Project kick-off: six-axis robot arm for training

Colleges want to teach robot programming on a real industrial arm that fits a classroom bench. They run the machines themselves and pay for their own repairs, so faults must be cheap to put right with hand tools. We plan 1,500 arms a year at a mid-market price.

What we need:
- A six-axis arm with 541 mm reach to the wrist centre and a 4 kg payload, tool included. The load's centre may lie 100 mm ahead of the tool face.
- At least 400°/s on the three main joints, and return to a taught point within 0.05 mm.
- One tool that traces lines on paper, lifts smooth flat parts and takes 25 mm round bars, with no tool change during a lesson. A held bar must not drop if the air fails.
- A tool face to ISO 9409-1-31.5-4-M5, for the colleges' own tools.
- Arm and tool together no heavier than 35 kg, for two people to lift.
- A base within 300 x 250 mm on the bench, sockets included but plugs not. Above the base, the arm itself may be at most 200 mm wide, to work between racks.
- Use upright on a bench or hung from a frame.
- Protection to IP40. From base to wrist, no cable or moving drive part may lie where a sleeve can catch.
- Students will run joints into their ends of travel at full speed and full load. That may cost small parts, but not gears or main structure.
- After three months unplugged it must still know its position.

The existing controller stands in its own cabinet and feeds six 200 V servo axes with 24 V brakes. The site has air at 6 bar.

We are a machine builder with a small assembly shop. Assembly is by hand at benches, and any tooling must pay for itself within three years.

The designer's answer:

**What a stretched arm asks of each joint**

An upper arm of 260 mm and a forearm of 280 mm, set 25 mm off the elbow axis, reach 260 + √(280² + 25²) = 541 mm. The tool face lies 72 mm further on, so the load's centre can be 541 + 72 + 100 = 713 mm from the shoulder axis J2. It asks 4 × 9.81 × 0.713 = 28 N m there. I estimate 11.9 kg of arm beyond J2 with its centre 0.28 m out, which adds 33 N m.

| Axis | Holding, N m | Drive, lasting / peak, N m | Motor, total ratio | Top speed |
|---|---|---|---|---|
| J1 waist | none, axis vertical | 51 / 127 | 400 W, 76.5 | 480°/s |
| J2 shoulder | 61 | 76 / 178 | 400 W, 80 | 460°/s |
| J3 elbow | 26 | 33 / 73 | 200 W, 68.8 | 520°/s |
| J4 roll | 7 | 14 / 34 | 100 W, 65.3 | 560°/s |
| J5 bend | 7 | 8.86 / 23 | 80 W, 62.9 | 560°/s |
| J6 twist | none if centred | 4.9 / 9 | 80 W, 39.6 | 900°/s |

Lasting torque stays within the reducer's rating and 75% of the motor's: at J2, 0.75 × 1.27 × 80 = 76 N m. J6 allows the 4 kg to sit 4.9 / 39.2 = 0.125 m off its axis. 

**Keeping the arm narrow and its cables inside**

| Question | Chosen | Rejected, and why |
|---|---|---|
| Motor position | beside the axis, with a toothed belt | In line: at J2 the reducer ends 70 mm from the middle, and a 120 mm motor behind it would reach 190 mm. |
| Gearing | strain wave units | Gears with play: one arc minute at J2 moves the load 0.2 mm. |
| J2 ratio | 80 to 1 | The 50 to 1 unit of that size lasts at 51 N m; J2 needs 61. |
| J2, J3, J5 | fork, reducer right, bearing left | One-sided: the reducer's bearing takes all tilt, and at J2 the cables would have to pass an oil-filled unit. |
| Crash stops | aluminium that crushes | Steel on steel: stopping 113 J within 1 mm takes 113 kN. |
| Tool | one box, three working faces | A changer adds mass and a coupling, and interrupts the lesson. |

The J2 motor lies across the shoulder and just fills the 120 mm between its side faces. Covers 30 mm deep make 180 mm in all. In the three forks, belts run on the right and cables on the left, through hollow trunnions with a 34 mm bore at J2 and J3. J1, J4 and J6 have hollow reducers.

At 400°/s the J2 reducer's input turns at 400 / 6 × 80 = 5,333 rpm, close to its 5,600 rpm limit on grease. I fill it with oil, which allows 7,500 rpm, and use the motor up to 6,133 rpm. Separate level ports serve bench and ceiling mounting.

**Stopping a student's mistake**

Stretched and loaded, the arm has about 3.2 kg m² about J1. At 480°/s, or 8.4 rad/s, it carries ½ × 3.2 × 8.4² = 113 J. A steel dog under the shoulder pushes against a 16 mm tube with a 1 mm wall. At an estimated 8.5 kN this shortens by 113 / 8.5 = 13 mm.

At J2 the upper arm meets one of two aluminium cups. At J3 and J5 a steel dog runs in a groove of the moving hub and upsets a soft block at either end. J4 and J6 have control limits only, because both turn more than a half turn each way. Before release J4 needs a crash stop that still allows this travel, in room yet to be found. J6 needs none: its 360° each way already sweep the full circle, and no wire or hose of ours twists across it, so an overrun costs at most the lead of a college's own tool.

**What 1,500 a year pays for**

| Pieces | Material | Process, and what it asks |
|---|---|---|
| Base, shoulder, upper arm, elbow housing, forearm, wrist body | aluminium A356, T6 | gravity die cast round sand cores, with risers or chills at the thick places, milled, painted; 1.5° draft, 2.5 mm machining stock |
| Eight covers | PC-ABS | injection moulded; walls 2 to 2.5 mm, drafted flanks |
| Tool flange; three trunnions | stainless 303; steel C45 | turned, drilled |
| Four cable sleeves | acetal | turned, snapped in |
| J1 dog; J3 and J5 dogs | 42CrMo4; C45 | milled and hardened; sawn from bar, flanks milled |
| Crush tubes and cups; crush blocks | 6063-T6; 1050-H14 | turned; sawn |
| Motor plates | 6061-T6 | laser-cut, J6 milled; bare metal conducts heat and earth |
| Four ring pulleys | 7075-T6 | turned, toothed |
| Connector plate, battery cover, bottom plate, bracket, port strap | steel S235 | laser-cut, the bracket bent, zinc plated |
| Tool plates, blocks, fingers; stem, posts, barrel; pen foot | 6061-T6 | milled; turned; laser-cut |
| Battery board; pen spring | FR4; spring steel | etched and assembled; coiled |

Milling from solid would hardly reach the hollows that widen behind their openings, as in the shoulder and upper arm. Cores form these in one piece. Motors, reducers, belts, bearings, keyed pulleys, gripper, suction cup, rotary union, sockets and the air set are bought.

**Three lessons on one wrist**

Six screwed plates form a box 96 mm square. A suction cup stands on top, a pen at one side and a gripper below. The gripper closes by spring and opens by air, so it holds its bar when the air fails. Its vees seat a 25 mm bar, and its tips open to 34 mm.

The pen floats 5 mm. Its spring rate is 0.28 N/mm, and it is fitted 7 mm short, so the nib presses with 2 to 3.4 N.

Fed by an ejector alone, the suction cup would drop its part as soon as the air fails. So an air set comes with each arm and stands beside the controller, outside the model: an ejector, a non-return valve, a 1 litre vacuum reserve with a switch, and one valve each for cup and gripper. When the vacuum falls, the switch has the controller set the part down. Each 0.2 bar that the reserve loses lets in 0.2 litre of air, which takes 12 s at a leak of 1 litre a minute. Without current the cup stays on the reserve, and the gripper is vented and so shut.

**Wires and hoses that twist**

One loom enters at the rear of the base and rises through J1. It crosses J2 and J3 on their axes and runs through J4 into the forearm. Clips hold it on both sides of J1 to J5, with a rubber seal for the hoses at the wrist, and between them it lies loose in greased braid.

At J4, 190° over 342 mm of free length is 556°/m. At J3, 190° over 235 mm would be 809°/m, more than the hoses bear. So J3 must stand at −65°, mid-travel, as the loom is clipped, which leaves 125 / 0.235 = 532°/m; the model doesn't set this yet. Air crosses J6 in a rotary union, so the tool's hoses don't twist.

**Building it and getting back in**

Motor, plate, pulley and belt are joined on the bench, except that the J6 belt is hung inside the wrist. The reducers' pulleys have no flanges, so each slack belt slides on from the side. The arm is built from the base up, and each belt is tightened as its joint is built. Then the loom is laid and clipped with J3 at −65°, the joints are zeroed with a 4 mm pin (J6 with a gauge) and the covers close.

The battery cover comes off with four screws while the arm stays bolted down. A spare socket takes the new cell before the old one is unplugged.

**Check against the brief**

| Target | Verdict |
|---|---|
| 541 mm, 4 kg at 100 mm | reach met; holding torques met on estimated masses. The tool takes about 1.6 kg of the 4 kg |
| 400°/s | met by gearing, lowest 460°/s; acceleration under full load to be tested |
| 0.05 mm | to be tested |
| Three tasks, bar held without air | met in layout, grip to be tested; the suction cup does let go once its vacuum reserve has leaked away; whether that gives the arm time to set the part down is to be tested |
| ISO tool face | met: four M5 on a 31.5 mm circle, 40 mm spigot, 20 mm recess, 5 mm pin hole |
| 35 kg | met, 27.4 kg estimated |
| Base 300 x 250 mm | met, about 244 x 191 mm |
| 200 mm width | met at 180 mm with the wrist straight; missed with it bent sideways, where the air fittings reach √(79² + 79²) = 112 mm out, so 90 + 112 = 202 mm. The port block must move forward or down, until its hoses too stay within 110 mm |
| Bench or hung | oil ports provided; hung running to be tested |
| IP40 | to be tested |
| Nothing to catch | met from base to forearm; missed on the wrist, where air hoses loop outside, as they do on the tool. Before release they need a hood or clips that leave no loop for a sleeve and clear the forearm's fork over the whole J5 travel; their shape is still to be worked out |
| Crash costs small parts | J1, J2, J3 and J5 to be tested, once the torque of the stopping rotors on their reducers is worked out: the rear J2 cup stops the arm within 2°, and must crush further if that overloads the gears; missed at J4 if the control fails; J6 has nothing to strike |
| Cheap repair with hand tools | easy access to the battery and the J2, J3 and J5 belts; slower for the J1 and J4 belts, which the loom passes through, for the J6 belt behind its reducer, for the J3 and J5 blocks, behind trunnions that the loom passes through, and for the J1 tubes, whose rod must be pressed out; not costed, parts and hours still to be priced |
| Three months unplugged | met: 8.5 Ah / (6 × 70 µA) = 20,200 h, against 2,200 h |
| 200 V, 24 V, 6 bar | met by the chosen units, with the air set beside the controller |
| Price, tooling payback | not costed; quotes for parts, dies and moulds must be set against the price and 3 × 1,500 = 4,500 arms |

The model doesn't yet have the J4 crash stop, the hood or clips for the air hoses, the port block's new place, or J3 at −65° for clipping the loom.

Weak spots still open:
- To renew a J1 tube, both shoulder covers come off and its rod is pressed out to the right. With J1 turned 150° the tube lies over the base's round front, of 65 mm radius. Its room reaches 83.5 mm out from the J1 axis, so a 16 mm tube passes the base with 83.5 − 16 − 65 = 2.5 mm to spare. A crushed one bulges and must first slide away from the dog; that is to be tried, and the room widened if it sticks.
- If the J4 twist gathers on the straight stretch along the axis, it exceeds the roughly 670°/m that the hoses bear. They depend on sliding in their braid and need watching in service; an endurance run must first show that they do slide, or hoses that bear more twist must be found. The short J5 crossing also needs its whole free length.
- After a hard J3 strike, the cover of a rolled forearm may just touch; its clearance at full crush has to be worked out and the cover cut back to suit.
- The thick places in the castings may stay porous despite their risers and chills; the first castings are to be sawn open there, and the feeding changed until they are sound.

design.py (build123d, millimetres) builds the pieces and their assembly, and ends with product, the parts list, where each made piece names the folder of its shop programs. Its other words: bodies: what moves as one, the first standing still; joins: how the copies of a body hold; joints: a tree, each at 0 in the pose drawn; stops: copies that meet at the end of a range; couples: gears, screws, belts and cables; springs: their two ends; order: each copy with the way it comes from, and how far; show: about six seconds of the product at work; stands: false if it is held, hung or bolted down; mounted: what a wall, door or bench holds; yearly: how many are made in a year; spec: the ratings, loads, sizes and flows of such a product; drives: what moves each axis; tools: tool points with their payload; harnesses: wires and cables with their ends, holds and runs, cut to length; tolerances: datums, sizes and fits that matter, by piece. Part 1 of 5:

FILE: design.py
import math
from bisect import bisect
from collections import defaultdict, namedtuple
from functools import cache
from itertools import accumulate

from build123d import *


# Each link has its own frame: X forward, Y to the robot's left, Z up. Belts lie on the right, cables on the left
FRONT, REAR, LEFT, RIGHT, UP, DOWN = (1, 0, 0), (-1, 0, 0), (0, 1, 0), (0, -1, 0), (0, 0, 1), (0, 0, -1)
ABOVE, BELOW = (Align.CENTER, Align.CENTER, Align.MIN), (Align.CENTER, Align.CENTER, Align.MAX)

# ---- Axes ----
SHOULDER_HEIGHT, ARM_LENGTH, ELBOW_OFFSET, FOREARM_LENGTH, WRIST_LENGTH = 340, 260, 25, 280, 72
POSE = {1: 0, 2: 2, 3: 8, 4: 12, 5: -10, 6: -12}  # from the square pose; J2, J3 and J5 count forward and down
TRAVEL = {1: (-170, 170), 2: (-90, 145), 3: (-190, 60), 4: (-190, 190), 5: (-120, 120), 6: (-360, 360)}
SPEED = {1: 480, 2: 460, 3: 520, 4: 560, 5: 560, 6: 900}
TORQUE = {1: (51, 127), 2: (76, 178), 3: (33, 73), 4: (14, 34), 5: (8.86, 23), 6: (4.9, 9)}  # lasting and peak, N m: within the reducer's rating and 75% of the motor's; J5 and J6 last at the wrist's allowed load

# ---- Threads and screws ----
PITCH = {3: 0.5, 4: 0.7, 5: 0.8, 9.728: 0.907, 12: 1}
CLEARANCE = {3: 3.4, 4: 4.5, 5: 5.5}
CAP_HEAD = {3: (5.5, 2.5), 4: (7, 3), 5: (8.5, 4)}  # ISO 4762: head, key
BUTTON_KEY = {3: 2, 5: 3}  # ISO 7380
WASHER = {3: (7, 3.2, 0.5), 4: (9, 4.3, 0.8)}  # ISO 7089
SERRATED_WASHER, SPRING_WASHER = {3: (6, 3.2, 0.4), 4: (8, 4.3, 0.5)}, {3: (7, 3.2, 0.6), 4: (9, 4.3, 1)}  # DIN 6798 A and DIN 6796, pressed flat
EARTH_LENGTH = {3: 8, 4: 10}
G_EIGHTH = 9.728  # ISO 228 G1/8
LEAD_IN = 0.5
EDGE_BREAK = 0.4  # a chamfer mill breaks the milled edges of base, elbow housing and wrist body that a hand meets; they are drawn square
STOCK, DRAFT, FILLET = 2.5, 1.5, 3  # castings, heat treated to T6 before they are milled: machining stock, draft, inside corners
SLOPE = math.tan(math.radians(DRAFT))

# ---- Drives ----
# Reducers and motors are catalogue frame sizes, ordered with the flanges, hubs and short shafts given here.
# Reducer heights run from the output face into the unit; tip is the input's end, on the output's side at J1 and J4.
Reducer = namedtuple("Reducer", "size ratio flange pcd count screw body nose seat thick end out out_pcd out_count out_screw shaft bore hub hub_pcd tip grams")
FLANGE_FIXING, WRIST_FIXING = (76, 104, 166, 194, 256, 284), (13, 39, 141, 167, 193, 219, 321, 347)
WRIST_DOWEL = (3, 8)  # is pressed into the bare wrist body, and slides into the J5 output at the bottom of its bolt circle
REDUCER = {
    1: Reducer(25, 50, 107, 98, 12, 4, 85, 3, 16, 8, 38, 76, 62, 12, 4, 35, 29, 42, 35.5, -22, 1600),
    2: Reducer(25, 80, 107, 98, 12, 4, 85, 3, 16, 8, 38, 70, 50, 16, 4, 17, 0, 0, 0, 46.5, 1550),
    3: Reducer(20, 50, 90, 82, 12, 3, 70, 6, 15, 6, 32, 60, 46, 8, 4, 26, 21, 34, 27.5, 38, 900),
    4: Reducer(17, 50, 76, 68, 12, 3, 60, 3, 12, 6, 30, 54, 44, 12, 3, 24, 19, 32, 25.5, -16, 640),
    5: Reducer(14, 80, 64, 57, 8, 3, 50, 6, 13, 5, 23, 42, 31, WRIST_FIXING, 3, 10, 0, 0, 0, 30, 340),
    6: Reducer(14, 30, 64, 57, 8, 3, 50, 3, 14, 5, 27, 42, 31.5, FLANGE_FIXING, 3, 18, 14, 27, 20.5, 33, 380),
}
OIL_FILLED = (2,)  # its input reaches 6130 rpm; size 25 bears 5600 on grease and 7500 in oil
# Its ports are in the housing's back, open to the hand with the right shoulder cover off. It is filled at the top, where the breather goes, until oil
# stands at the level port; hung from a ceiling, the opposite ports serve. Angles run from the front upward
OIL_PORTS = {"Oil breather": (90,), "Oil plug": (270, 330, 150)}  # drain, level, level when hung
OIL_PCD, OIL_THREAD, OIL_WALL, OIL_ROOM, OIL_HEAD = 73, 5, 6, (34, 79, 7), 8  # the room: inside, outside, length
# Shaft ends: diameter, length, shoulder and its height over the motor's face, DIN 6885 key with its length and seat, the pulley's hub, end screw and washer
ShaftEnd = namedtuple("ShaftEnd", "d length shoulder at key key_length seat hub screw washer")
LARGE_END, SMALL_END = ShaftEnd(14, 14.5, 17, 4, 5, 12, 3, 26, (5, 10), (18, 5.5, 2)), ShaftEnd(8, 8, 10, 3, 2, 6, 1.2, 14, (3, 8), (12, 3.2, 1))
END_GAP = 0.5  # under the washer, so that it clamps the pulley to the shoulder
Motor = namedtuple("Motor", "watts torque side length pilot pcd screw flange plate end outlet grams")
WRIST_MOTOR = Motor(80, 0.25, 40, 84, 30, 46, 3, 5, 4, SMALL_END, "rear", 560)
MOTOR = {
    1: Motor(400, 1.27, 60, 120, 50, 70, 4, 6, 6, LARGE_END, "side", 1700),
    2: Motor(400, 1.27, 60, 120, 50, 70, 4, 6, 6, LARGE_END, "rear", 1700),
    3: Motor(200, 0.64, 60, 100, 50, 70, 4, 6, 6, LARGE_END, "rear", 1300),
    4: Motor(100, 0.32, 40, 90, 30, 46, 3, 5, 4, SMALL_END, "side", 620),
    5: WRIST_MOTOR,
    6: WRIST_MOTOR,
}
# HTD profiles, to JB/T 7512: the belt's width, back and land; radius, height and root fillet of its tooth; radius, depth and tip radius of the pulley's groove;
# pulley face, mid-plane from the motor's face
Profile = namedtuple("Profile", "pitch width back land tooth groove face offset")
HTD5, HTD3 = Profile(5, 9, 1.1, 0.57, (1.49, 2.06, 0.43), (1.56, 2.16, 0.5), 11, 16.5), Profile(3, 6, 0.8, 0.38, (0.87, 1.22, 0.26), (0.91, 1.28, 0.3), 7, 9.5)
GROOVE_FLANK = 7  # degrees a side
Belt = namedtuple("Belt", "profile driver driven teeth")
BELT = {1: Belt(HTD5, 24, 36, 60), 2: Belt(HTD5, 36, 36, 82), 3: Belt(HTD5, 24, 33, 83),
        4: Belt(HTD3, 32, 41, 77), 5: Belt(HTD3, 28, 22, 125), 6: Belt(HTD3, 28, 37, 55)}
PULLEY_PILOT, PULLEY_WEB, PULLEY_SCREWS, PULLEY_FLANGE = 5, 3, 6, 1
J2_BELT_LEAN, J3_BELT_LEAN = 24, 13
# Motor plates are aluminium and lie flat on their castings, which take the motors' heat: slots from the motor's axis, and their screw
PLATE_SLOTS = {1: ([(x, y) for x in (12, -12) for y in (39, -39)], 4), 2: ([(2, -38), (38, -4), (9, 38)], 4), 3: ([(37.5, 8), (-38, 10), (4, 38)], 4),
               4: ([(8, 28), (-8, 28)], 4), 5: ([(28, 5), (28, -5)], 3), 6: ([(x, y) for x in (20, -20) for y in (6.5, -2.5)], 3)}
SLOT_TRAVEL, PLATE_EAR = 3, 8
J1_BOSS, J4_PEDESTAL, J6_LEG = (18, 23), (26, 13, 14), (6.5, 16, 13.5)  # what the plates stand on; the last size is the height
# Stops of J3 and J5: a steel dog on the trunnion passes the cheek and runs in an arc groove of the hub, which ends in crush blocks.
# J4 and J6 have the controller's limits only. The groove's radius and width, the dog's radius and section, its screws and their pitch
Stop = namedtuple("Stop", "radius width dog section screw pitch")
MAIN_STOP, WRIST_STOP = Stop(41, 12, 40.5, (10, 25, 3.5), 4, 11), Stop(27, 8, 27, (6, 15, 2.5), 3, 8)
STOP_ANGLE, STOP_DEPTH = {2: 180, 3: 295, 5: 0}, {3: 10, 5: 6}  # angles run from the front downward; J2 has the trunnion of J3, without a dog
STOP_PLAY, OVERRUN, PIN_PRESS, PIN_PLAY, DOG_THREAD = 0.1, 0.5, 0.02, 0.02, 3  # the last in diameters
# Zeroing: in the square pose a gauge pin passes two reamed holes across each joint; at J6 a gauge joins the wrist's hole to the flange's pin hole
ZERO_PIN, ZERO_DEPTH, ZERO_ANGLE, J1_ZERO_X, J4_ZERO_X, J6_ZERO_Z = 4, 5, {2: 345, 3: 180, 5: 180}, -96, 83.5, 44
# Trunnions: bearing bore, outside and width, cable bore, pilot, flange, its thickness, bolt circle, screws, the stop whose dog the flange carries
Trunnion = namedtuple("Trunnion", "journal outside width bore pilot flange thick pcd count screw stop")
MAIN_TRUNNION, WRIST_TRUNNION = Trunnion(40, 62, 12, 34, 66, 92, 5, 77, 6, 4, MAIN_STOP), Trunnion(30, 42, 7, 26, 43, 62, 3, 51, 4, 3, WRIST_STOP)
TRUNNION = {2: MAIN_TRUNNION, 3: MAIN_TRUNNION, 5: WRIST_TRUNNION}
TRUNNION_REACH, LINK_GAP, BEARING_PLAY = 10, 2, 0.02  # retaining compound fills the play
# Cable sleeves: tube, bore, length, head, its length
SLEEVE = {1: (27, 24, 68, 29, 4), 4: (18, 16, 51, 20, 4)}
# Liners of the J5 trunnion and of J6: the seat that each snaps through and its length, the body before the seat and its length, bore, mouth
LINER = {5: (WRIST_TRUNNION.bore, 16, 33.8, 4.5, 23.5, 32), 6: (12, 6.3, 13, 91.5, 10, 10.6)}
TRUNNION_MOUTH = 4
BARB, BARB_LENGTH = 0.3, 1.5

# ---- Crash stops of J1, J2, J3 and J5 ----
# They lie past the controller's limits. Aluminium that crushes at an even force stops the arm at full speed with 4 kg, rotor included, without rebound; it is renewed after a strike.
# J1: a hardened pin stands at the front of a track in the base. At 170.7 degrees it meets the nose of a steel dog, which slides on a rod
# under the shoulder against one of two tubes: 113 J in 14 mm at 8.5 kN, and the dog has 20 mm of way
TRACK, TRACK_DEPTH, STOP_PIN, STOP_PIN_X, STOP_PIN_PROUD, STOP_BOSS = (95, 125), 5, (10, 40), 55.5, 2, 22
STOP_BOSS_LENGTH = STOP_PIN[1] + 5
ROD, ROD_X, ROD_Z, BUFFER_ROOM = (10, 120), -69.5, 184, (28, 102, 13.5)  # the room: length, width, roof over the rod
CRUSH_TUBE, TUBE_FOOT, TUBE_WASHER = (16, 14, 36.5), (22, 3), (22, 10.5, 3)  # the squeezed washers keep the dog from rattling
DOG_LENGTH, DOG_WIDTH, DOG_TOE, DOG_NOSE, DOG_WAY = 25.5, 24, (8.25, 6.5), (9, 8), 76
# J2: the upper arm itself meets the crown of a cup in the shoulder, one in the saddle and one on a buttress behind.
# 105 J in 4.8 mm at 22 kN: that is 4 degrees in front and 2 behind, and the castings stay apart for 5
CRUSH_CUP, CUP_CROWN, CUP_SEAT, CUP_BOSS = (18, 14, 18), (24, 2.5), 3, (36, 7)  # the boss: diameter, floor
J2_STOPS = [(28, 262, 52.5), (-109.2, 261.6, 118)]  # middle of the crown (x, z), and the slope of the cup's axis
BUTTRESS, BUTTRESS_SIDE = [(-74, 261.5, 4), (-113, 240.8, 4), (-82, 198, 4)], 16
BUTTRESS_ROOM, BUTTRESS_WALL = [(-72, 246, 4), (-96, 233, 4), (-76, 209, 4)], 9  # cored from inside, to the thickness of the wall that feeds it
# J3: the dog upsets a soft block, 38 J in 3.4 mm at 9 to 13 kN: that is under 5 degrees, and the castings stay apart for 9
# J5: likewise, 12 J in 3.5 mm at 2.7 to 4.4 kN: that is under 8 degrees, and the castings stay apart for 12
CRUSH_BLOCK, BLOCK_ANGLE, BLOCK_CORNER = {3: (8, 14), 5: (4, 9)}, {3: 24, 5: 23}, 2.6  # across and along the groove; from the dog's middle to the block's as they meet; its pocket's corner

# ---- Base ----
BASE_TOP, DECK, BASE_WALL, PILOT_DEPTH = 168, 12, 7, 2
DECK_UNDERSIDE = BASE_TOP - DECK - 1.5  # as cast
BASE_PLAN = [(0, 0, 65), (-112, 48, 16), (-112, -48, 16)]  # circles (x, y, radius) that the outline runs round
FOOT_LENGTH, FOOT_WIDTH, FOOT_HEIGHT, FOOT_CORNER, FOOT_EDGE = 170, 190, 16, 15, 1
FOOT_BOLTS = [(x, y, 0) for x in (70, -70) for y in (80, -80)]  # for M10
FOOT_SPOT_FACE = 22  # for the washer ISO 7089 M10
FOOT_PAD, FOOT_PAD_HEIGHT, FOOT_PAD_STOCK = 21, 0.5, 1.5  # the spot face tops a cast pad with a sloping rim, so that it leaves no sharp edge
FOOT_DOWELS = [(0, 82, 0), (0, -82, 0)]  # 6 H7
HATCH_X, HATCH, HATCH_LAP, HATCH_DEPTH = -36, (168, 100, 30), 9, 4
HATCH_SCREWS = [(x, y, HATCH_DEPTH) for x in (5, -77) for y in (54.5, -54.5)]
PANEL_X, PANEL_Z, PANEL, PANEL_WINDOW, PANEL_THICK = -138, 84, (120, 138, 3), (106, 118, 10), 4
SHEET = 2
# Two plates close the window, as y from and to. The battery's comes off by itself, with cell and board on it, while the robot stays bolted down and plugged in
CONNECTOR_PLATE, BATTERY_COVER, PANEL_RAIL = (-5.5, PANEL[0] / 2), (-PANEL[0] / 2, -6), 64
PANEL_SCREWS, BATTERY_COVER_SCREWS = ([(u, side * PANEL_RAIL) for u in columns for side in (1, -1)] for columns in ((1, 27, 53), (-13, -53)))
# On the plates, as (y, height above their middle)
POWER_AT, SIGNAL_AT, USER_AT, AIR_AT = (31, 38), (31, -37), (23, 1), [(5, 9.5), (5, -9.5)]
# Bayonet receptacles MIL-DTL-26482, with pins, so that the controller's live leads end in shrouded sockets. Shell size, the flange's side, thickness and hole pitch,
# the barrel's diameter and length, the diameter behind the flange, and the contacts as rings of (count, radius)
Receptacle = namedtuple("Receptacle", "shell side thick holes barrel length rear rings")
MOTOR_INLET = Receptacle(20, 36.5, 2.4, 29.36, 31.75, 14, 30.1, ((20, 10.8), (13, 7.3), (7, 3.8), (1, 0)))
ENCODER_INLET = Receptacle(18, 33.3, 1.6, 26.97, 28.6, 11, 27, ((18, 9.6), (11, 6), (3, 2)))
EARTH_AT, BOND_AT, SITE_EARTH_AT = (4, 50), (4, -50), (44, -75)
# The angle that the harness hangs under: foot, leg, width and thickness; the screws in its foot, and the clip's screw along its leg
BRACKET_AT, BRACKET, BRACKET_HOLES, BRACKET_CLIP = (40.5, 12), (28, 128, 17, 3), (14, 22), 120
BRACKET_SCREWS = [(BRACKET_AT[0], BRACKET_AT[1] - down) for down in BRACKET_HOLES]
BOARD_AT, BOARD, BOARD_HOLES, BOARD_POST = (-29.5, 33), (42, 42, 1.6), [(u, v) for u in (17, -17) for v in (17, -17)], 6
BATTERY_AT, BATTERY, BATTERY_CLIP_V = (-36, -24), (26.6, 52), -22
BATTERY_CLIP, BATTERY_CUSHION = 28, 26  # bores of the band and of its cushion, which squeezes the cell

# ---- Shoulder: outlines as circles (x, z, radius), hollow where the radius is negative ----
SEAM, SHOULDER_BOTTOM, HUB_SIDE = 60, 171, 34
SHOULDER_SIDE = [(0, SHOULDER_HEIGHT, 58), (-102, 310, -45), (-30, 234, 58), (-59, 130, 27), (-6, 130, 27), (143, 222, -121)]
SHOULDER_GAP = [(60, 400, 20), (-90, 400, 20), (-112, 284, 10), (-22, 206, -70), (78, 214, 10)]
SHOULDER_ROOM = [(5, 250, 10), (-16, 258, 10), (-64, 254, 14), (-73, 210.5, 7), (6, 211, 8)]
# The room runs up into the root of the right cheek, which no riser reaches; its outline, and half its width
CHEEK_ROOM, CHEEK_ROOM_SIDE = [(22, 276, 6), (0, SHOULDER_HEIGHT, -60), (-48, 293, 5), (-68, 259, 5), (7, 248, 6)], 5
DRUM = [(62, 160), (62, 194), (57, 212), (44, 233), (18, 254)]  # (radius, z)
DRUM_BLEND = 4
DRUM_FLOOR = 12  # the ring that the J1 reducer is screwed to
SHOULDER_WINDOW = (-33, 236, 90, 62, 10)  # x, z, length, height, corner
SHOULDER_COVER_SCREWS = [(-51, 177.5), (-8, 186), (15, 280)]
SHOULDER_COVER_LEAN = [(-4, -4), (-7, 0), (0, 0), (0, 0), (-8, 0), (-8, 0)]
SHOULDER_COVER_DEPTH, COVER_ROUND, COVER_WALL, COVER_DRAFT = 30, 17, 2.5, 3
WELL, WELL_WALL, WELL_FLOOR = 6.6, 1.6, 2.5
COVER_CORNER, WELL_ROOT = 1.5, 0.6  # radii inside a shoulder cover: where its foot meets its dome (one wall more outside), and round its screw wells

# ---- Upper arm, from the J2 axis ----
ELBOW_SIDE, CROTCH = 43, 168
ARM_SIDE = [(0, ARM_LENGTH, 54), (5, 152, 90), (-28, 113, 41.5), (509, 34, -500)]
# The crotch stands back between the cheeks: it clears the rolled forearm at both ends of J3, and the shoulder's drum
ARM_GAP = [(65, 325, 10), (-105, 325, 10), (-95, 152, 22), (-65, CROTCH - 8, -8), (3, CROTCH - 8, -8), (44, 120, 30)]
# Neck rows: z, x from and to, half width, fullness
NECK = [(-55, -55, 55, 35, 5), (4, -55, 55, 35, 5), (28, -55, 48, 35, 4.5), (54, -56, 33, 33, 4), (78, -57, 21, 33, 3.5), (112, -62, 13, 48, 3.5), (150, -62, 12, 52, 3.5)]
HUB_RADIUS, HUB_PAD, HUB_WEB, HUB_EYE, NECK_BLEND = 55, 99, 8, 36, 10
ARM_ROOM = [(-4.5, 154, 7), (-58.5, 154, 7), (-30, 113, 34.5)]
NECK_ROOM, NECK_ROOM_SIDE = [(0, 0, 45), (-25, 92, 24)], 24  # leaves 12 mm of wall where the neck meets its stop
ARM_POCKETS = [(7, 192, 22, 36, 7), (-34, 194, 28, 40, 7)]  # lighten the right cheek; the ribs beside them are wide enough to feed its head
ARM_WINDOW = (-30, 124, 68, 60, 14)
ARM_COVER_SCREWS = [(-30, 86), (-56, 192), (-12, 196)]
ARM_COVER_DEPTH, ARM_COVER_LEAN = 28, [(-4, -3), (0, 0), (-4, 2), (-4, 0)]

# ---- Elbow housing, from the J4 axis above J3 ----
BARREL, ELBOW_REAR, ELBOW_FRONT, ELBOW_WALL, ELBOW_WEB = 42.5, -46, 88, 4.5, 6
# Rows: x, top radius, and the chin's corner circle (y, z, radius)
ELBOW_ROWS = [(-54, 40.5, 16, -64, 23), (-20, BARREL, 16, -65, 23), (12, BARREL, 16, -65, 23), (40, BARREL, 15, -63, 24), (62, BARREL, 12, -54, 26), (80, BARREL, 8, -36, 29), (94, BARREL, 3, -12, 33)]
J4_FACE, J4_WALL, J4_RECESS = 52, 7, 78
ELBOW_COVER_SCREWS = [(0, 32), (27, -64), (-27, -64)]
ELBOW_LUG = 30  # to each side, for the cable clip and the earth screw
ELBOW_COVER_DEPTH, ELBOW_COVER_LEAN = 24, [(0, -34), (0, 0), (0, 0), (0, 0)]

# ---- Forearm, on the same origin ----
FOREARM_SEAM, FOREARM_CROTCH, FOREARM_NECK, WRIST_RIGHT, WRIST_LEFT = 46, 156, 76, -32, 36
FOREARM_SIDE = [(FOREARM_LENGTH, 0, 36), (196, 222, -200), (122, 0, 30), (196, -222, -200)]
# Rows: x, half height, half width, fullness
FOREARM_ROWS = [(64, BARREL, BARREL, 2), (92, BARREL, BARREL, 2), (120, 41, 43, 2.4), (150, 35, 43, 3), (172, 27, 43, 3.5), (196, 18, 42, 3.5)]
CHEEK_POCKET = (206, 0, 42, 28, 7)  # lightens the right cheek
FOREARM_WINDOW = (124, 0, 54, 42, 12)
FOREARM_COVER_SCREWS = [(178, 0), (234, 0)]
FOREARM_COVER_DEPTH, FOREARM_COVER_LEAN, SMALL_COVER_WALL = 18, [(0, 0), (3, 0), (11, 0), (3, 0)], 2
USER_SOCKET, USER_HOLE, USER_SCREWS = (120, 0, 41), 12.2, 20

# ---- Wrist, from the wrist centre ----
WRIST_RADIUS, WRIST_REAR, WRIST_FRONT, WRIST_WALL, WRIST_BACK_WALL, WRIST_WEB, WRIST_PAD = 31.5, -32, 43, 7, 6, 4.5, 67
J6_SEAT_WALL = 5.5  # left of the front wall where the motor plate stands
# Rows: x, and the hump's corner circle (y, z, radius)
WRIST_ROWS = [(-40, 13, 43, 18), (-10, 13, 43, 18), (16, 13, 42.5, 18), (34, 13, 39, 18), (50, 12, 31, 18)]
WRIST_ROOM = [(14.5, 43, 13), (0, 43.5, 13), (-14.5, 43, 13), (-23, 15.5, 4), (0, 15, 4), (23, 15.5, 4)]
WRIST_CHANNEL = [(23, 16, 4), (15, 16, 4), (15, -4, 4), (23, -4, 4)]  # leads hoses and cables from the trunnion up beside the motor
WRIST_CAP = [(13, 43, 18), (0, 43.5, 18), (-13, 43, 18), (-20, 18.5, 11), (20, 18.5, 11)]
WRIST_COVER_DEPTH, WRIST_COVER_SCREWS = 52.5, [(0, 61), (17, 4), (-17, 4)]
HOSE_SEAL_AT, HOSE_SEAL, HOSE_SEAL_HEIGHT, HOSE_SEAL_PITCH, HOSE_SEAL_LEAN = (-8, 24.5, 47), (24, 8, 3.5), 11, 8, 20
ARM_TUBE, TOOL_TUBE = 3, 4  # hoses inside the arm, which bend and twist with its joints, and those of the tool
J5_LINER_AT, J6_LINER_X = (FOREARM_LENGTH, WRIST_LEFT - WRIST_TRUNNION.width + LINER[5][1], 0), WRIST_REAR + LINER[6][1]
STRAP_Z, STRAP_SCREWS, STRAP, STRAP_THICK = 65, [(-24, -6), (-14, -6)], (-69, -8, 20), 4
PORT_X, PORT_Y, PORT_BLOCK, PORT_HEIGHT, PORT_PITCH, PORT_SCREWS = -61, -10, (14, 34, 16), 5.5, 11, 25

# ---- Tool flange: ISO 9409-1-31.5-4-M5 ----
FLANGE_THICK, FLANGE_SPIGOT, FLANGE_RECESS, FLANGE_PCD, FLANGE_PIN, FLANGE_COLLAR, FLANGE_STEP = 10, 40, 20, 31.5, 5, 48, 6

# ---- Teaching tool, from the wrist centre ----
BOX, BOX_REAR, BOX_FRONT, SIDE_THICK, DECK_THICK, BACK_THICK, LID_THICK, LID_DISC = 96, 76, 145, 6, 9, 10, 3, 90
BOX_INSIDE = BOX - 2 * SIDE_THICK
DECK_SCREWS_X, BACK_SCREWS_Z, LID_SCREWS_Y = (97, 133), (30, -30), (37, -37)
DECK_Z = (BOX - DECK_THICK) / 2
BACK_BOSS, BACK_RECESS = 56, 3
STEM_X, STEM, STEM_HEAD, STEM_LENGTH, STEM_PORT, CUP = 112, 20, 24, 49, 23, 38
GRIPPER_X, GRIPPER, GRIPPER_SCREWS, JAW, JAW_Y, JAW_STROKE = 116, (68, 42, 32), [(121, 14), (121, -14)], (26, 8, 14), 16, 11
GUIDE, GRIPPER_HOLES = (14, 60, 31), [(128, 1), (101, -11)]  # the bar that the jaws run in; spare fixing holes in the gripper's sides, as x and height above its middle
FINGER_X, FINGER_HEIGHT, FINGER_SCREWS, FINGER_EYE = 152, 30, (8, 20), 10
# For round work of 22 to 30 mm: the tips open to 34 mm
FINGER = [(0, 0), (62, 0), (72, -10), (81, -10), (90, -2), (99, -10), (105, -10), (105, 1), (88, 8), (0, 8)]
PEN_X, PEN_POSTS, PEN_POST, PEN_BLOCK, PEN_BARREL, PEN = 122, (11, -11), (11, 18), (18, 36, 8), (14, 50), (8, 22, 28)
PEN_FOOT_X, PEN_FOOT, PEN_ROD = 116, (38, 42, 4), 25
# The pen floats on a spring, with 2 to 3.4 N on its nib; the tip of a stop screw stands in its waist
PEN_FLOAT, PEN_COLLAR, PEN_WAIST, PEN_SCREW, PEN_SPRING, PEN_SPRING_FREE, PEN_SPRING_COILS = 5, 11, 5.5, 16.5, (7, 6, 13), 20, 8
GROMMET, GROMMET_LIP = 6, 11
HOSE_HOLE, CUP_HOSE_AT, GRIP_HOSE_AT = 8, (112, 12), (106, -31)
# The air crosses J6 in a two-way rotary union on the back plate, so that no hose twists. Its shaft is plugged into the J6 sleeve, which stands still with the wrist
UNION, UNION_EAR, UNION_SCREWS, UNION_SHAFT, UNION_SPIGOT = (22, 34), (9, 3), 32, 12, 6
UNION_PORTS, UNION_FLAT, NIPPLE, NIPPLE_PITCH = [(26, 20), (18, 215)], 10.5, (2.9, 2, 6), 4.6  # the ports to cup and gripper: height, angle from the left upward


# ================================ Geometry helpers ================================

def frame(at, way):
    """A plane through a point whose normal is the given way."""
    return Plane(origin=at, x_dir=LEFT if way[0] else FRONT, z_dir=way)


def opposite(way):
    return tuple(-v for v in way)


def shifted(at, way, by):
    return tuple(a + by * w for a, w in zip(at, way))


def ring(at, way, pcd, count):
    """The points of a bolt circle: evenly spaced and straddling the axes, or at the listed angles."""
    angles = count if isinstance(count, tuple) else [(k + 0.5) * 360 / count for k in range(count)]
    return [tuple(frame(at, way).from_local_coords(polar(pcd / 2, a))) for a in angles]


def polar(radius, degrees):
    return radius * math.cos(math.radians(degrees)), radius * math.sin(math.radians(degrees))


def outline(circles, inset=0.0, plane=Plane.XY):
    """The face inside arcs and tangents that run anticlockwise round the circles."""
    normals = [math.atan2(b[1] - a[1], b[0] - a[0]) - math.acos((a[2] - b[2]) / math.dist(a[:2], b[:2])) for a, b in zip(circles, circles[1:] + circles[:1])]

    def on(circle, angle):
        return plane.from_local_coords((circle[0] + (circle[2] - inset) * math.cos(angle), circle[1] + (circle[2] - inset) * math.sin(angle)))

    edges = []
    for k, circle in enumerate(circles):
        start, end = normals[k - 1], normals[k]
        sweep = (end - start) % math.tau - (math.tau if circle[2] < 0 else 0)
        edges.append(Edge.make_three_point_arc(on(circle, start), on(circle, start + sweep / 2), on(circle, end)))
        edges.append(Edge.make_line(on(circle, end), on(circles[(k + 1) % len(circles)], end)))
    return Face(Wire(edges))


def lofted(faces):
    return Solid.make_loft([f.outer_wire() for f in faces], ruled=len(faces) == 2)


def crowned(circles, half, crown=0.0, rounding=0):
    """A body across Y with the given side outline, which swells toward its parting by draft and crown."""
    levels = (0, 0.5, 1) if crown else (0, 1)
    side = lofted([outline(circles, -SLOPE * half * (1 - f) - crown * (1 - f * f), Plane.XZ.offset(f * half)) for f in levels])
    if rounding:
        side = side.fillet(rounding, side.faces().sort_by(Axis.Y)[0].edges())
    return side.fuse(side.mirror(Plane.XZ))


def meeting(both, *bodies):
    """The edges of a fused shape in which its bodies meet."""
    return [edge for edge in both.edges() if all(body.shells()[0].distance_to(edge @ 0.5) < 0.001 for body in bodies)]


def blended(one, other, radius, where=lambda at: True):
    """Two bodies as one, with a fillet along the line in which they meet."""
    both = one.fuse(other).solids()[0]
    return both.fillet(radius, [edge for edge in meeting(both, one, other) if where(edge @ 0.5)])


def window_circles(x, z, length, height, corner, angle=0):
    u, v, (cos, sin) = length / 2 - corner, height / 2 - corner, polar(1, angle)
    return [(x + a * cos - b * sin, z + a * sin + b * cos, corner) for a, b in ((u, v), (-u, v), (-u, -v), (u, -v))]


def plug(circles, start, end):
    """A drafted prism from y = start, where it has the outline, outward to y = end."""
    return lofted([outline(circles, 0, Plane.XZ.offset(-start)), outline(circles, SLOPE * abs(end - start), Plane.XZ.offset(-end))])


def boss(at, way, diameter, length, slope=SLOPE):
    """A round boss that narrows by its draft along the way."""
    if not slope:
        return Solid.make_cylinder(diameter / 2, length, frame(at, way))
    return Solid.make_cone(diameter / 2, diameter / 2 - slope * length, length, frame(at, way))


def beyond(at, way):
    """All that lies past an end face of a casting that parts at y = 0; the face has draft to both sides."""
    reach = 200
    plane = Plane(origin=at, x_dir=way, z_dir=Vector(way).cross(Vector(LEFT)))
    corners = [(SLOPE * SEAM, 0), (SLOPE * (SEAM - reach), -reach), (reach, -reach), (reach, reach), (SLOPE * (SEAM - reach), reach)]
    return Solid.extrude(Face(Wire.make_polygon([plane.from_local_coords((u, v, -reach)) for u, v in corners])), plane.z_dir * 2 * reach)


def dome(circles, depth, rounding, wall=0.0, lean=None):
    """A cover's skin on z = 0, or with a wall the room under it: drafted flanks that roll over into a flat top. lean: how far each circle moves on its way up."""
    faces, skirt = [], max(depth - 2 * rounding, 0)
    for degrees in (0, 14, 30, 46, 62, 76, 88):
        turn = math.radians(degrees)
        height = skirt + (depth - skirt - wall) * (math.sin(turn) / math.sin(math.radians(88))) ** 0.8
        inset = wall + (rounding - wall) * (1 - math.cos(turn) ** 0.8) + height * math.tan(math.radians(COVER_DRAFT))
        share = (height / (depth - wall)) ** 2
        moved = [(x + dx * share, y + dy * share, r) for (x, y, r), (dx, dy) in zip(circles, lean or [(0, 0)] * len(circles))]
        faces.append(outline(moved, inset, Plane.XY.offset(height)))
    return lofted(faces).fuse(lofted([outline(circles, wall), faces[0]])) if skirt else lofted(faces)


def oval(plane, low, high, half, fullness):
    """A section from low to high along the plane's x and half to each side; fullness 2 is an ellipse, 6 nearly square."""
    middle, radius, edges = (low + high) / 2, (high - low) / 2, []
    for side in (half, -half):
        turns = [k * math.pi / 400 for k in range(401)]
        rise = [math.sin(t) ** (2 / fullness) if 0 < k < 400 else 0 for k, t in enumerate(turns)]
        fine = [Vector(middle + (radius - SLOPE * half * r) * math.copysign(abs(math.cos(t)) ** (2 / fullness), math.cos(t)), side * r) for t, r in zip(turns, rise)]
        run = [0, *accumulate((b - a).length for a, b in zip(fine, fine[1:]))]
        spots = [(bisect(run, s := run[-1] * k / 12) - 1, s) for k in range(1, 12)]
        points = [fine[0], *(fine[i] + (fine[i + 1] - fine[i]) * ((s - run[i]) / (run[i + 1] - run[i])) for i, s in spots), fine[-1]]
        ways = [Vector(-SLOPE * half, way * side).normalized() * (run[-1] / 12) for way in (1, -1)]
        edges.append(Edge.make_spline(points, ways, parameters=list(range(13)), scale=False))
    return plane * Face(Wire(edges))


def evenly(rows, count):
    """Rows at even steps on curves that pass through the given rows without overshooting them."""
    steps = [math.hypot(b[0] - a[0], max(abs(v - u) for u, v in zip(a[1:-1], b[1:-1]))) for a, b in zip(rows, rows[1:])]
    rates = [[(v - u) / h for u, v in zip(a, b)] for a, b, h in zip(rows, rows[1:], steps)]
    slopes = [rates[0], *([2 * p * q / (p + q) if p * q > 0 else 0 for p, q in zip(a, b)] for a, b in zip(rates, rates[1:])), rates[-1]]
    out = []
    for i in range(count):
        s, k = i * sum(steps) / (count - 1), 0
        while k < len(steps) - 1 and s > steps[k]:
            s, k = s - steps[k], k + 1
        t, h = s / steps[k], steps[k]
        out.append([(1 + 2 * t) * (1 - t) ** 2 * a + t * (1 - t) ** 2 * h * p + t * t * (3 - 2 * t) * b + t * t * (t - 1) * h * q for a, b, p, q in zip(rows[k], rows[k + 1], slopes[k], slopes[k + 1])])
    return out


def half_section(points):
    """The face that is revolved about Z, from (diameter, z) corners."""
    return Face(Wire.make_polygon([(d / 2, 0, z) for d, z in points]))


# A machined feature: the tool comes from way, enters at each of the points and goes depth deep.
# face (length, width): stock taken off above the point; window (length, width, corner, and its angle if turned); groove (radius, width, from, to); track (inside, outside);
# pocket: milled circle; spigot (diameter, cleared to); seat: bored H7 with a lead-in; drill, ream, tap: through; flat drill, blind drill, blind ream, blind tap.
Cut = namedtuple("Cut", "name kind way size depth points")


def cutters(cut):
    """The solids that a feature takes away, under z = 0."""
    over, top = 2 * STOCK, Plane.XY.offset(2 * STOCK)
    if cut.kind == "face":
        return [Solid.make_box(*cut.size, 4 * STOCK, Plane((-cut.size[0] / 2, -cut.size[1] / 2, 0)))]
    if cut.kind == "window":
        return [Solid.extrude(outline(window_circles(0, 0, *cut.size), 0, top), (0, 0, -cut.depth - over))]
    if cut.kind == "groove":
        radius, width, start, end = cut.size
        arcs = [Edge.make_three_point_arc(*(polar(radius + side * width / 2, a) for a in (start, (start + end) / 2, end))) for side in (1, -1)]
        ends = [Edge.make_three_point_arc(polar(radius + width / 2, a), Vector(polar(radius, a)) + Vector(polar(width / 2, a + turn)), polar(radius - width / 2, a)) for a, turn in ((start, -90), (end, 90))]
        return [Solid.extrude(top * Face(Wire(arcs + ends)), (0, 0, -cut.depth - over))]
    d, z = cut.size, -cut.depth
    if cut.kind in ("spigot", "track"):
        corners = [(d[0], over), (d[1], over), (d[1], z), (d[0], z)]
    elif cut.kind == "seat":
        corners = [(0, 0), (d + 2 * LEAD_IN, 0), (d, -LEAD_IN), (d, z), (0, z)]
    elif cut.kind == "blind tap":
        core, floor = d - PITCH[d], z - 3 * PITCH[d]
        corners = [(0, 0), (d, 0), (d, z), (core, z), (core, floor), (0, floor - 0.18 * core)]
    elif cut.kind == "blind drill":
        corners = [(0, 0), (d, 0), (d, z), (0, z - 0.18 * d)]
    elif cut.kind == "blind ream":
        corners = [(0, 0), (d, 0), (d, z), (d - 0.2, z), (d - 0.2, z - 1), (0, z - 1 - 0.18 * d)]
    else:
        start = over if cut.kind == "pocket" else 0
        corners = [(0, start), (d, start), (d, z), (0, z)]
    return [Solid.revolve(half_section(corners), 360, Axis.Z)]


def machined(cuts):
    """For each feature in turn, the solids that it takes away."""
    return [[frame(at, cut.way) * solid for solid in cutters(cut) for at in cut.points] for cut in cuts]


# ================================ Drive layout ================================

def pitch_radius(teeth, profile):
    return teeth * profile.pitch / math.tau


def centres(axis):
    """The distance of the pulleys at which the belt is taut."""
    belt = BELT[axis]
    r1, r2 = pitch_radius(belt.driver, belt.profile), pitch_radius(belt.driven, belt.profile)
    apart = 100
    for _ in range(20):
        lean = math.asin((r1 - r2) / apart)
        apart = (belt.teeth * belt.profile.pitch - math.pi * (r1 + r2) - 2 * lean * (r1 - r2)) / (2 * math.cos(lean))
    return apart


def ring_pulley_width(axis):
    return max(BELT[axis].profile.face, PULLEY_PILOT + PULLEY_WEB)


# In the frame of the link that holds the motor: the reducer's output face, the way into the unit, the way to the motor, the way of its shaft
Drive = namedtuple("Drive", "at way toward shaft")
DRIVE = {
    1: Drive((0, 0, BASE_TOP - PILOT_DEPTH), UP, REAR, UP),
    2: Drive((0, PILOT_DEPTH - HUB_SIDE, SHOULDER_HEIGHT), RIGHT, tuple(Vector(DOWN).rotate(Axis.Y, J2_BELT_LEAN)), RIGHT),
    3: Drive((0, REDUCER[3].nose - 1 - ELBOW_SIDE, ARM_LENGTH), RIGHT, tuple(Vector(DOWN).rotate(Axis.Y, J3_BELT_LEAN)), RIGHT),
    4: Drive((J4_FACE, 0, 0), FRONT, DOWN, FRONT),
    5: Drive((FOREARM_LENGTH, WRIST_RIGHT + REDUCER[5].nose - 1, 0), RIGHT, REAR, RIGHT),
    6: Drive((WRIST_LENGTH - FLANGE_THICK, 0, 0), REAR, UP, FRONT),
}
# Where each motor's face lies along its shaft
MOTOR_FACE = {1: BASE_TOP - DECK - J1_BOSS[-1] - MOTOR[1].plate, 2: SEAM, 3: SEAM, 4: J4_FACE - J4_WALL - J4_PEDESTAL[-1] - MOTOR[4].plate,
              5: FOREARM_SEAM, 6: WRIST_FRONT - J6_SEAT_WALL - J6_LEG[-1] - MOTOR[6].plate}


def on_reducer(axis, height):
    return shifted(DRIVE[axis].at, DRIVE[axis].way, height)


def motor_at(axis, height=0):
    drive = DRIVE[axis]
    at = shifted(drive.at, drive.toward, centres(axis))
    return shifted(at, drive.shaft, MOTOR_FACE[axis] + height - Vector(at).dot(Vector(drive.shaft)))


def slot_points(axis, height=0):
    return [tuple(frame(motor_at(axis, height), DRIVE[axis].shaft).from_local_coords(p)) for p in PLATE_SLOTS[axis][0]]


def slot_angle(axis):
    plane, toward = frame((0, 0, 0), DRIVE[axis].shaft), Vector(DRIVE[axis].toward)
    return math.degrees(math.atan2(toward.dot(plane.y_dir), toward.dot(plane.x_dir)))


def stop_arc(axis):
    """The groove in which a dog runs. A block lies at the centre of each end, and the dog meets it just past the end of the travel."""
    stop, past = TRUNNION[axis].stop, OVERRUN + BLOCK_ANGLE[axis]
    return stop.radius, stop.width + 2 * STOP_PLAY, STOP_ANGLE[axis] - TRAVEL[axis][1] - past, STOP_ANGLE[axis] - TRAVEL[axis][0] + past


def stop_cuts(axis, at):
    """The groove, and a pocket at each end that backs the crush block squarely and leaves it room to swell."""
    radius, width, *ends = stop_arc(axis)
    return [Cut("stop groove", "groove", LEFT, stop_arc(axis), STOP_DEPTH[axis], [at]),
            *[Cut("pocket of the crush block", "window", LEFT, (width, CRUSH_BLOCK[axis][1] + 2 * STOP_PLAY, BLOCK_CORNER, end), STOP_DEPTH[axis], ring(at, LEFT, 2 * radius, (end,)))
              for end in ends]]


def j2_stops():
    """The middle of each crush cup's crown, and the way in which it faces."""
    return [((x, 0, z), (polar(1, slope)[0], 0, polar(1, slope)[1])) for x, z, slope in J2_STOPS]


def trunnion_screws(axis, at):
    """They straddle the stop dog."""
    trunnion = TRUNNION[axis]
    return ring(at, LEFT, trunnion.pcd, tuple(STOP_ANGLE[axis] + (k + 0.5) * 360 / trunnion.count for k in range(trunnion.count)))


def motor_window(axis):
    """Leaves the motor room to slide as its belt is tightened."""
    side = MOTOR[axis].side
    return side + SLOT_TRAVEL + 1, side + SLOT_TRAVEL + 1, side / 8 + 1


def fork_cuts(axis, seam, right, left, cover_screws):
    """A fork that takes a reducer and a motor on its right and a trunnion on its left; right and left are the sides of the link between."""
    unit, trunnion, (x, _, z) = REDUCER[axis], TRUNNION[axis], DRIVE[axis].at
    stop, (width, length, corner) = trunnion.stop, trunnion.stop.section
    seat, land = on_reducer(axis, unit.seat), (x, left + TRUNNION_REACH, z)
    web, cheek = right - LINK_GAP - seat[1], TRUNNION_REACH - LINK_GAP
    recess = [Cut("trunnion recess", "pocket", LEFT, trunnion.flange + 4, seam - land[1], [(x, seam, z)])] if seam > land[1] else []
    slot = Cut("stop dog slot", "window", LEFT, (width + 2 * STOP_PLAY, length + 2 * STOP_PLAY, corner, STOP_ANGLE[axis]), cheek + 0.5, ring(land, LEFT, 2 * stop.dog, (STOP_ANGLE[axis],)))
    return [
        Cut("reducer recess", "pocket", RIGHT, unit.flange + 2, seam + seat[1], [(x, -seam, z)]),
        Cut("reducer seat", "seat", RIGHT, unit.body, web + 1, [seat]),
        Cut("motor window", "window", RIGHT, motor_window(axis), 16, [motor_at(axis)]),
        Cut("reducer screws", "tap", RIGHT, unit.screw, web, ring(seat, RIGHT, unit.pcd, unit.count)),
        Cut("motor plate screws", "blind tap", RIGHT, PLATE_SLOTS[axis][1], MOTOR[axis].plate + 4.5, slot_points(axis)),
        Cut("cover screws", "blind tap", RIGHT, 3, 7, [(u, -seam, v) for u, v in cover_screws]),
        *recess,
        Cut("trunnion seat", "seat", LEFT, trunnion.pilot, cheek + 1, [land]),
        Cut("trunnion screws", "tap", LEFT, trunnion.screw, cheek, trunnion_screws(axis, land)),
        *[slot] * (axis in STOP_DEPTH),
        Cut("zeroing hole", "ream", LEFT, ZERO_PIN, cheek, ring(land, LEFT, 2 * stop.radius, (ZERO_ANGLE[axis],))),
        Cut("cover screws", "blind tap", LEFT, 3, 7, [(u, seam, v) for u, v in cover_screws]),
    ]


def hub_cuts(axis, z, right, left, web):
    """A hub that is screwed to a reducer's output on its right and holds a bearing on its left, at J3 and J5 with the stop groove round it."""
    unit, trunnion, face = REDUCER[axis], TRUNNION[axis], DRIVE[axis].at[1]
    shoulder = trunnion.outside - 4
    return [
        Cut("output pilot", "seat", RIGHT, unit.out, face - right, [(0, right, z)]),
        Cut("output screws", "drill", RIGHT, CLEARANCE[unit.out_screw], web + STOCK, ring((0, face, z), RIGHT, unit.out_pcd, unit.out_count)),
        Cut("bearing shoulder and screw face", "pocket", LEFT, shoulder, left - face - web, [(0, left, z)]),
        Cut("bearing seat", "seat", LEFT, trunnion.outside + BEARING_PLAY, trunnion.width, [(0, left, z)]),
        *(stop_cuts(axis, (0, left, z)) if axis in STOP_DEPTH else []),
        Cut("zeroing hole", "blind ream", LEFT, ZERO_PIN, ZERO_DEPTH, ring((0, left, z), LEFT, 2 * trunnion.stop.radius, (ZERO_ANGLE[axis],))),
    ]


CLIP_BAND, CLIP_WIDTH, CLIP_REACH = 1, 10, 7
# Cable clips: the link, bundle diameter, the screw's place and way, the way from it to the loop
Clip = namedtuple("Clip", "link bundle at way loop")
MOTOR_CLIP_HOLE, MOTOR_CLIP_THREAD = (WRIST_MOTOR.side / 2, 5, -61), 7  # M4, in the wrist motors' rear shield
CLIP = {"base": Clip("base", 11, (PANEL_X + BRACKET_CLIP, BRACKET_AT[0], PANEL_Z + BRACKET_AT[1]), DOWN, (-1, -1, 0)),
        "shoulder": Clip("shoulder", 11, (-23, SEAM, 280), LEFT, FRONT),
        "arm": Clip("upper arm", 10, (-21, SEAM, 166), LEFT, FRONT),
        "elbow": Clip("elbow", 9, (ELBOW_REAR, ELBOW_LUG, 0), REAR, RIGHT),
        "cheek": Clip("forearm", 9, (157, FOREARM_SEAM, -1), LEFT, UP),
        "forearm": Clip("forearm", 5, (167.5, FOREARM_SEAM, -3), LEFT, DOWN),
        "wrist": Clip("wrist", 5, tuple(frame(motor_at(6), FRONT).from_local_coords(MOTOR_CLIP_HOLE)), LEFT, DOWN)}
# Each link's earth screw, on a bare face: thread, place, way, and the way its wire leaves
Earth = namedtuple("Earth", "screw at way out")
EARTH = {"shoulder": Earth(4, (-42, SEAM, 280), LEFT, UP),
         "upper arm": Earth(4, (-58, SEAM, 174), LEFT, FRONT),
         "elbow": Earth(4, (ELBOW_REAR, -ELBOW_LUG, 0), REAR, UP),
         "forearm": Earth(4, (203, FOREARM_SEAM, -7), LEFT, FRONT),
         "wrist": Earth(3, (WRIST_REAR, -24, 15), REAR, UP)}


def wiring_cuts(link, kind="blind tap", depth=10):
    """The threads for a link's cable clips and its earth screw."""
    earth = EARTH[link]
    return Cut("cable clips and earth screw", kind, earth.way, earth.screw, depth, [earth.at, *(clip.at for clip in CLIP.values() if (clip.link, clip.way) == (link, earth.way))])


# ================================ Castings ================================
# Each has a skin (what the pattern forms) and cores, both with machining stock, and a list of machined features.

def cast_and_machine(skin, cores, cuts):
    with BuildPart() as casting:
        add(skin)
        for core in cores:
            add(core, mode=Mode.SUBTRACT)
        for solids in machined(cuts):
            add(solids, mode=Mode.SUBTRACT)
    return casting.part


def drafted(circles, top, bottom, inset=0.0):
    """A prism with the outline at its top, wider below."""
    return lofted([outline(circles, inset - SLOPE * (top - bottom), Plane.XY.offset(bottom)), outline(circles, inset, Plane.XY.offset(top))])


@cache
def base_skin():
    with BuildPart() as skin:
        foot = drafted(window_circles(0, 0, FOOT_LENGTH, FOOT_WIDTH, FOOT_CORNER), FOOT_HEIGHT, -STOCK)
        add(blended(drafted(BASE_PLAN, BASE_TOP + STOCK, -STOCK), foot, 2 * FILLET, lambda at: at.Z > FOOT_HEIGHT - 1))
        rim = foot.faces().sort_by(Axis.Z)[-1].outer_wire()
        chamfer([edge for edge in skin.edges() if rim.distance_to(edge @ 0.5) < 0.001], FOOT_EDGE)
        with Locations([shifted(at, UP, FOOT_HEIGHT) for at in FOOT_BOLTS]):
            Cone(FOOT_PAD / 2 + FOOT_PAD_HEIGHT, FOOT_PAD / 2 - FOOT_PAD_STOCK, FOOT_PAD_HEIGHT + FOOT_PAD_STOCK, align=ABOVE)
        add(drafted(window_circles(PANEL_X - 1.7 + 16, 0, 32, PANEL[0] + 2, 4), PANEL_Z + PANEL[1] / 2 + 2, -STOCK))  # connector pad
    return skin.part


@cache
def base_cores():
    with BuildPart() as core:
        add(drafted(BASE_PLAN, DECK_UNDERSIDE, 12, BASE_WALL))
        fillet(core.faces().sort_by(Axis.Z)[0].edges(), FILLET)
        fillet(core.faces().sort_by(Axis.Z)[-1].edges(), 8)  # backs the stop's track
        add(boss((STOP_PIN_X, 0, BASE_TOP), DOWN, STOP_BOSS + 2, STOP_BOSS_LENGTH), mode=Mode.SUBTRACT)
        add([boss(at, DOWN, J1_BOSS[0] + 1, J1_BOSS[1] + STOCK) for at in slot_points(1, MOTOR[1].plate + J1_BOSS[1])], mode=Mode.SUBTRACT)
        add(lofted([outline(window_circles(HATCH_X, 0, *HATCH), inset, Plane.XY.offset(z)) for inset, z in ((STOCK, -STOCK), (STOCK + 0.5, 14))]))
        add(lofted([outline(window_circles(HATCH_X, 0, *HATCH), inset, Plane.XY.offset(z)) for inset, z in ((STOCK + 2, -40), (STOCK, -STOCK))]))  # print
        extrude(outline(window_circles(0, PANEL_Z, *PANEL_WINDOW), STOCK, Plane.YZ.offset(PANEL_X + 2)), amount=30, dir=FRONT)  # leaves a skin in the window
    return [core.part]


def on_panel(u, v, out=0.0):
    return PANEL_X - out, u, PANEL_Z + v

BASE_CUTS = [
    Cut("mounting face", "face", DOWN, (236, 196), STOCK, [(-30, 0, 0)]),
    Cut("bottom plate recess", "window", DOWN, (HATCH[0] + 2 * HATCH_LAP, HATCH[1] + 2 * HATCH_LAP, HATCH[2] + HATCH_LAP), HATCH_DEPTH, [(HATCH_X, 0, 0)]),
    Cut("hatch", "window", DOWN, HATCH, 11, [(HATCH_X, 0, HATCH_DEPTH)]),
    Cut("anchor bolts", "drill", DOWN, 11, FOOT_HEIGHT + FOOT_PAD_HEIGHT, FOOT_BOLTS),
    Cut("dowels", "ream", DOWN, 6, FOOT_HEIGHT, FOOT_DOWELS),
    Cut("bottom plate screws", "tap", DOWN, 3, 8, HATCH_SCREWS),
    Cut("spot faces", "flat drill", DOWN, 12, BASE_TOP - DECK - DECK_UNDERSIDE, ring((0, 0, DECK_UNDERSIDE), UP, REDUCER[1].out_pcd, REDUCER[1].out_count)),
    Cut("motor seats", "flat drill", DOWN, FOOT_SPOT_FACE, STOCK, slot_points(1, MOTOR[1].plate - STOCK)),
    Cut("deck", "face", UP, (200, 136), STOCK, [(-32, 0, BASE_TOP)]),
    Cut("J1 pilot", "seat", UP, REDUCER[1].out, PILOT_DEPTH, [(0, 0, BASE_TOP)]),
    Cut("J1 input passage", "pocket", UP, REDUCER[1].hub + 4, DECK + 1, [DRIVE[1].at]),
    Cut("stop track", "track", UP, TRACK, TRACK_DEPTH, [(0, 0, BASE_TOP)]),
    Cut("stop pin", "blind ream", UP, STOP_PIN[0] - PIN_PRESS, STOP_PIN[1] - STOP_PIN_PROUD - TRACK_DEPTH, [(STOP_PIN_X, 0, BASE_TOP - TRACK_DEPTH)]),
    Cut("zeroing hole", "blind ream", UP, ZERO_PIN, ZERO_DEPTH, [(J1_ZERO_X, 0, BASE_TOP)]),
    Cut("J1 screws", "drill", UP, CLEARANCE[4], DECK - PILOT_DEPTH, ring(DRIVE[1].at, UP, REDUCER[1].out_pcd, REDUCER[1].out_count)),
    Cut("anchor spot faces", "flat drill", UP, FOOT_SPOT_FACE, 2 * FILLET - FOOT_PAD_HEIGHT, [shifted(p, UP, FOOT_HEIGHT + 2 * FILLET) for p in FOOT_BOLTS]),
    Cut("tap clearance", "blind drill", UP, CLEARANCE[5], J1_BOSS[1], slot_points(1, BASE_TOP - MOTOR_FACE[1])),
    Cut("motor plate screws", "tap", UP, 4, DECK, slot_points(1, MOTOR[1].plate + DECK)),
    Cut("connector face", "face", REAR, (134, 164), 3 * STOCK, [(PANEL_X, 0, 76)]),
    Cut("connector window", "window", REAR, PANEL_WINDOW, 24, [on_panel(0, 0)]),
    Cut("plate screws", "blind tap", REAR, 3, 7.5, [on_panel(*p) for p in PANEL_SCREWS + BATTERY_COVER_SCREWS]),
    Cut("earth terminal", "blind tap", REAR, 4, 9, [on_panel(*SITE_EARTH_AT)]),
]


@cache
def make_base():
    return cast_and_machine(base_skin(), base_cores(), BASE_CUTS)


def drum(wall=0, bottom=DRUM[0][1]):
    """The round front of the shoulder, about J1."""
    points = [(r - wall, 0, z - wall * k / len(DRUM)) for k, (r, z) in enumerate(DRUM[1:])]
    foot = (points[0][0], 0, bottom)
    sides = Wire.make_polygon([points[-1], (0, 0, points[-1][2]), (0, 0, bottom), foot, points[0]], close=False)
    curve = Edge.make_spline([Vector(p) for p in points], [Vector(UP), Vector(-1, 0, 0.5)])
    return Solid.revolve(Face(Wire([curve, *sides.edges()])), 360, Axis.Z).rotate(Axis.Z, 180)


@cache
def shoulder_skin():
    with BuildPart() as skin:
        body = blended(drum(), crowned(SHOULDER_SIDE, SEAM + STOCK, 1), DRUM_BLEND, lambda at: at.X > 0 and at.Z > SHOULDER_BOTTOM)
        add(blended(body, crowned(BUTTRESS, BUTTRESS_SIDE, rounding=FILLET), FILLET))
        add(crowned(window_circles(J1_ZERO_X + 3, SHOULDER_BOTTOM, 18, 16, 3), 7))  # ear for the zeroing hole
        add(beyond((0, 0, SHOULDER_BOTTOM - STOCK), DOWN), mode=Mode.SUBTRACT)
    return skin.part


def cheek_prints(axis, seam, trunnion, left):
    """Cored openings of a fork's two seats, which run out into prints."""
    unit, (x, _, z) = REDUCER[axis], DRIVE[axis].at
    floor = -on_reducer(axis, unit.seat)[1] + STOCK
    land = left + TRUNNION_REACH + STOCK
    prints = [boss((x, 0, z), RIGHT, unit.body - STOCK, seam), boss((x, -floor, z), RIGHT, unit.flange - 3, seam + 20 - floor), boss((x, 0, z), LEFT, trunnion.pilot - STOCK, seam + 15)]
    return prints + ([boss((x, land, z), LEFT, trunnion.flange - 1, seam + 20 - land)] if land < seam else [])


@cache
def shoulder_cores():
    seat = on_reducer(1, REDUCER[1].seat + REDUCER[1].thick)[2]
    (x, _, z), (crown, facing) = motor_at(2), j2_stops()[0]
    with BuildPart() as room:
        add(drum(8, 190))
        split(bisect_by=Plane.XY.offset(seat + DRUM_FLOOR), keep=Keep.TOP)
        add(crowned(SHOULDER_ROOM, SEAM - 6, rounding=FILLET))
        add(crowned(BUTTRESS_ROOM, BUTTRESS_SIDE - BUTTRESS_WALL, rounding=FILLET))
        with Locations((0, -(SEAM + HUB_SIDE + LINK_GAP) / 2, 0)):
            add(crowned(CHEEK_ROOM, CHEEK_ROOM_SIDE, rounding=FILLET))
        add(boss(crown, opposite(facing), CUP_BOSS[0], CRUSH_CUP[2] + CUP_BOSS[1]), mode=Mode.SUBTRACT)  # under the front crush cup
        add(boss((0, 0, 208), DOWN, REDUCER[1].body - 2 * STOCK, 30, 0))
        revolve(half_section([(0, seat - STOCK), (REDUCER[1].flange - 3, seat - STOCK), (REDUCER[1].flange - 3, 145), (0, 142)]), Axis.Z)
        with Locations((ROD_X, 0, ROD_Z + BUFFER_ROOM[2])):  # room for the stop's dog and crush tubes, and its print
            Box(*BUFFER_ROOM[:2], 40, align=BELOW)
        add(crowned(window_circles(ROD_X + 7, 155, 44, 26, 1), BUFFER_ROOM[1] / 2))
        add(plug(window_circles(x, z, MOTOR[2].side - 3, MOTOR[2].side - 3, 10), -45, -SEAM - 20))
        add(plug(window_circles(*SHOULDER_WINDOW), 45, SEAM + 20))
    with BuildPart() as fork:
        add(crowned(SHOULDER_GAP, HUB_SIDE + LINK_GAP, rounding=FILLET))
        add(cheek_prints(2, SEAM, MAIN_TRUNNION, HUB_SIDE))
    return [room.part, fork.part]


J1_SEAT, DOG_TOP = on_reducer(1, REDUCER[1].seat + REDUCER[1].thick), ROD_Z + BUFFER_ROOM[2] + 1
SHOULDER_CUTS = [
    *[Cut("cover face", "face", way, (160, 240), STOCK, [(-15, way[1] * SEAM, 283)]) for way in (RIGHT, LEFT)],
    *fork_cuts(2, SEAM, -HUB_SIDE, HUB_SIDE, SHOULDER_COVER_SCREWS),
    Cut("motor window", "window", LEFT, motor_window(2), 16, [motor_at(2, -2 * SEAM)]),
    wiring_cuts("shoulder"),
    Cut("rod hole", "ream", RIGHT, ROD[0] + PIN_PRESS, SEAM - BUFFER_ROOM[1] / 2, [(ROD_X, -SEAM, ROD_Z)]),
    Cut("rod seat", "ream", RIGHT, ROD[0] - PIN_PRESS, SEAM - BUFFER_ROOM[1] / 2, [(ROD_X, BUFFER_ROOM[1] / 2, ROD_Z)]),
    Cut("underside", "face", DOWN, (172, 130), 2 * STOCK, [(-19, 0, SHOULDER_BOTTOM)]),
    Cut("J1 recess", "pocket", DOWN, REDUCER[1].flange + 1, J1_SEAT[2] - SHOULDER_BOTTOM, [(0, 0, SHOULDER_BOTTOM)]),
    Cut("J1 seat", "seat", DOWN, REDUCER[1].body, 15, [J1_SEAT]),
    Cut("J1 screws", "tap", DOWN, 4, DRUM_FLOOR + 1, ring(J1_SEAT, DOWN, REDUCER[1].pcd, REDUCER[1].count)),
    Cut("way of the dog's toe", "window", DOWN, (16, DOG_WAY, 5.5), J1_SEAT[2] - SHOULDER_BOTTOM, [(-REDUCER[1].flange / 2, 0, SHOULDER_BOTTOM)]),
    Cut("dog guide", "window", DOWN, (DOG_LENGTH + 1, DOG_WAY, 5.5), 2, [(ROD_X, 0, DOG_TOP - 2)]),
    Cut("zeroing hole", "ream", DOWN, ZERO_PIN, 9, [(J1_ZERO_X, 0, SHOULDER_BOTTOM)]),
    *[Cut("room of the crush cup", "pocket", way, CUP_CROWN[0] + 1, CRUSH_CUP[2] - CUP_SEAT, [at]) for at, way in j2_stops()],
    *[Cut("seat of the crush cup", "flat drill", way, CRUSH_CUP[0], CUP_SEAT, [shifted(at, way, CUP_SEAT - CRUSH_CUP[2])]) for at, way in j2_stops()],
]


@cache
def make_shoulder():
    return cast_and_machine(shoulder_skin(), shoulder_cores(), SHOULDER_CUTS)


@cache
def upper_arm_skin():
    z, low, high, half, fullness = NECK[0]
    hub = [(z + HUB_RADIUS * (1 - math.sqrt(1 - f * f)), low * f, high * f, half * (1 - (1 - f) ** 4 * 0.8), fullness) for f in (0.12, 0.2, 0.3, 0.4, 0.5, 0.6, 0.7, 0.8, 0.87, 0.93, 0.97, 0.99)]
    bodies = lofted([oval(Plane.XY.offset(row[0]), *row[1:]) for row in evenly(hub + NECK[1:], 20)]), crowned(ARM_SIDE, SEAM + STOCK, 1)
    with BuildPart() as skin:
        add(bodies[0].fuse(bodies[1]))
        split(bisect_by=Plane.XZ, keep=Keep.BOTTOM)
        fillet([edge for edge in meeting(skin.part, *bodies) if (edge @ 0.5).Y > 1], NECK_BLEND)
        mirror(about=Plane.XZ)
        add([boss((0, 0, 0), way, HUB_PAD + 2, HUB_SIDE + STOCK) for way in (RIGHT, LEFT)])
        add([plug(window_circles(*pocket), -SEAM - 2 * STOCK, 8 - SEAM) for pocket in ARM_POCKETS], mode=Mode.SUBTRACT)
    return skin.part
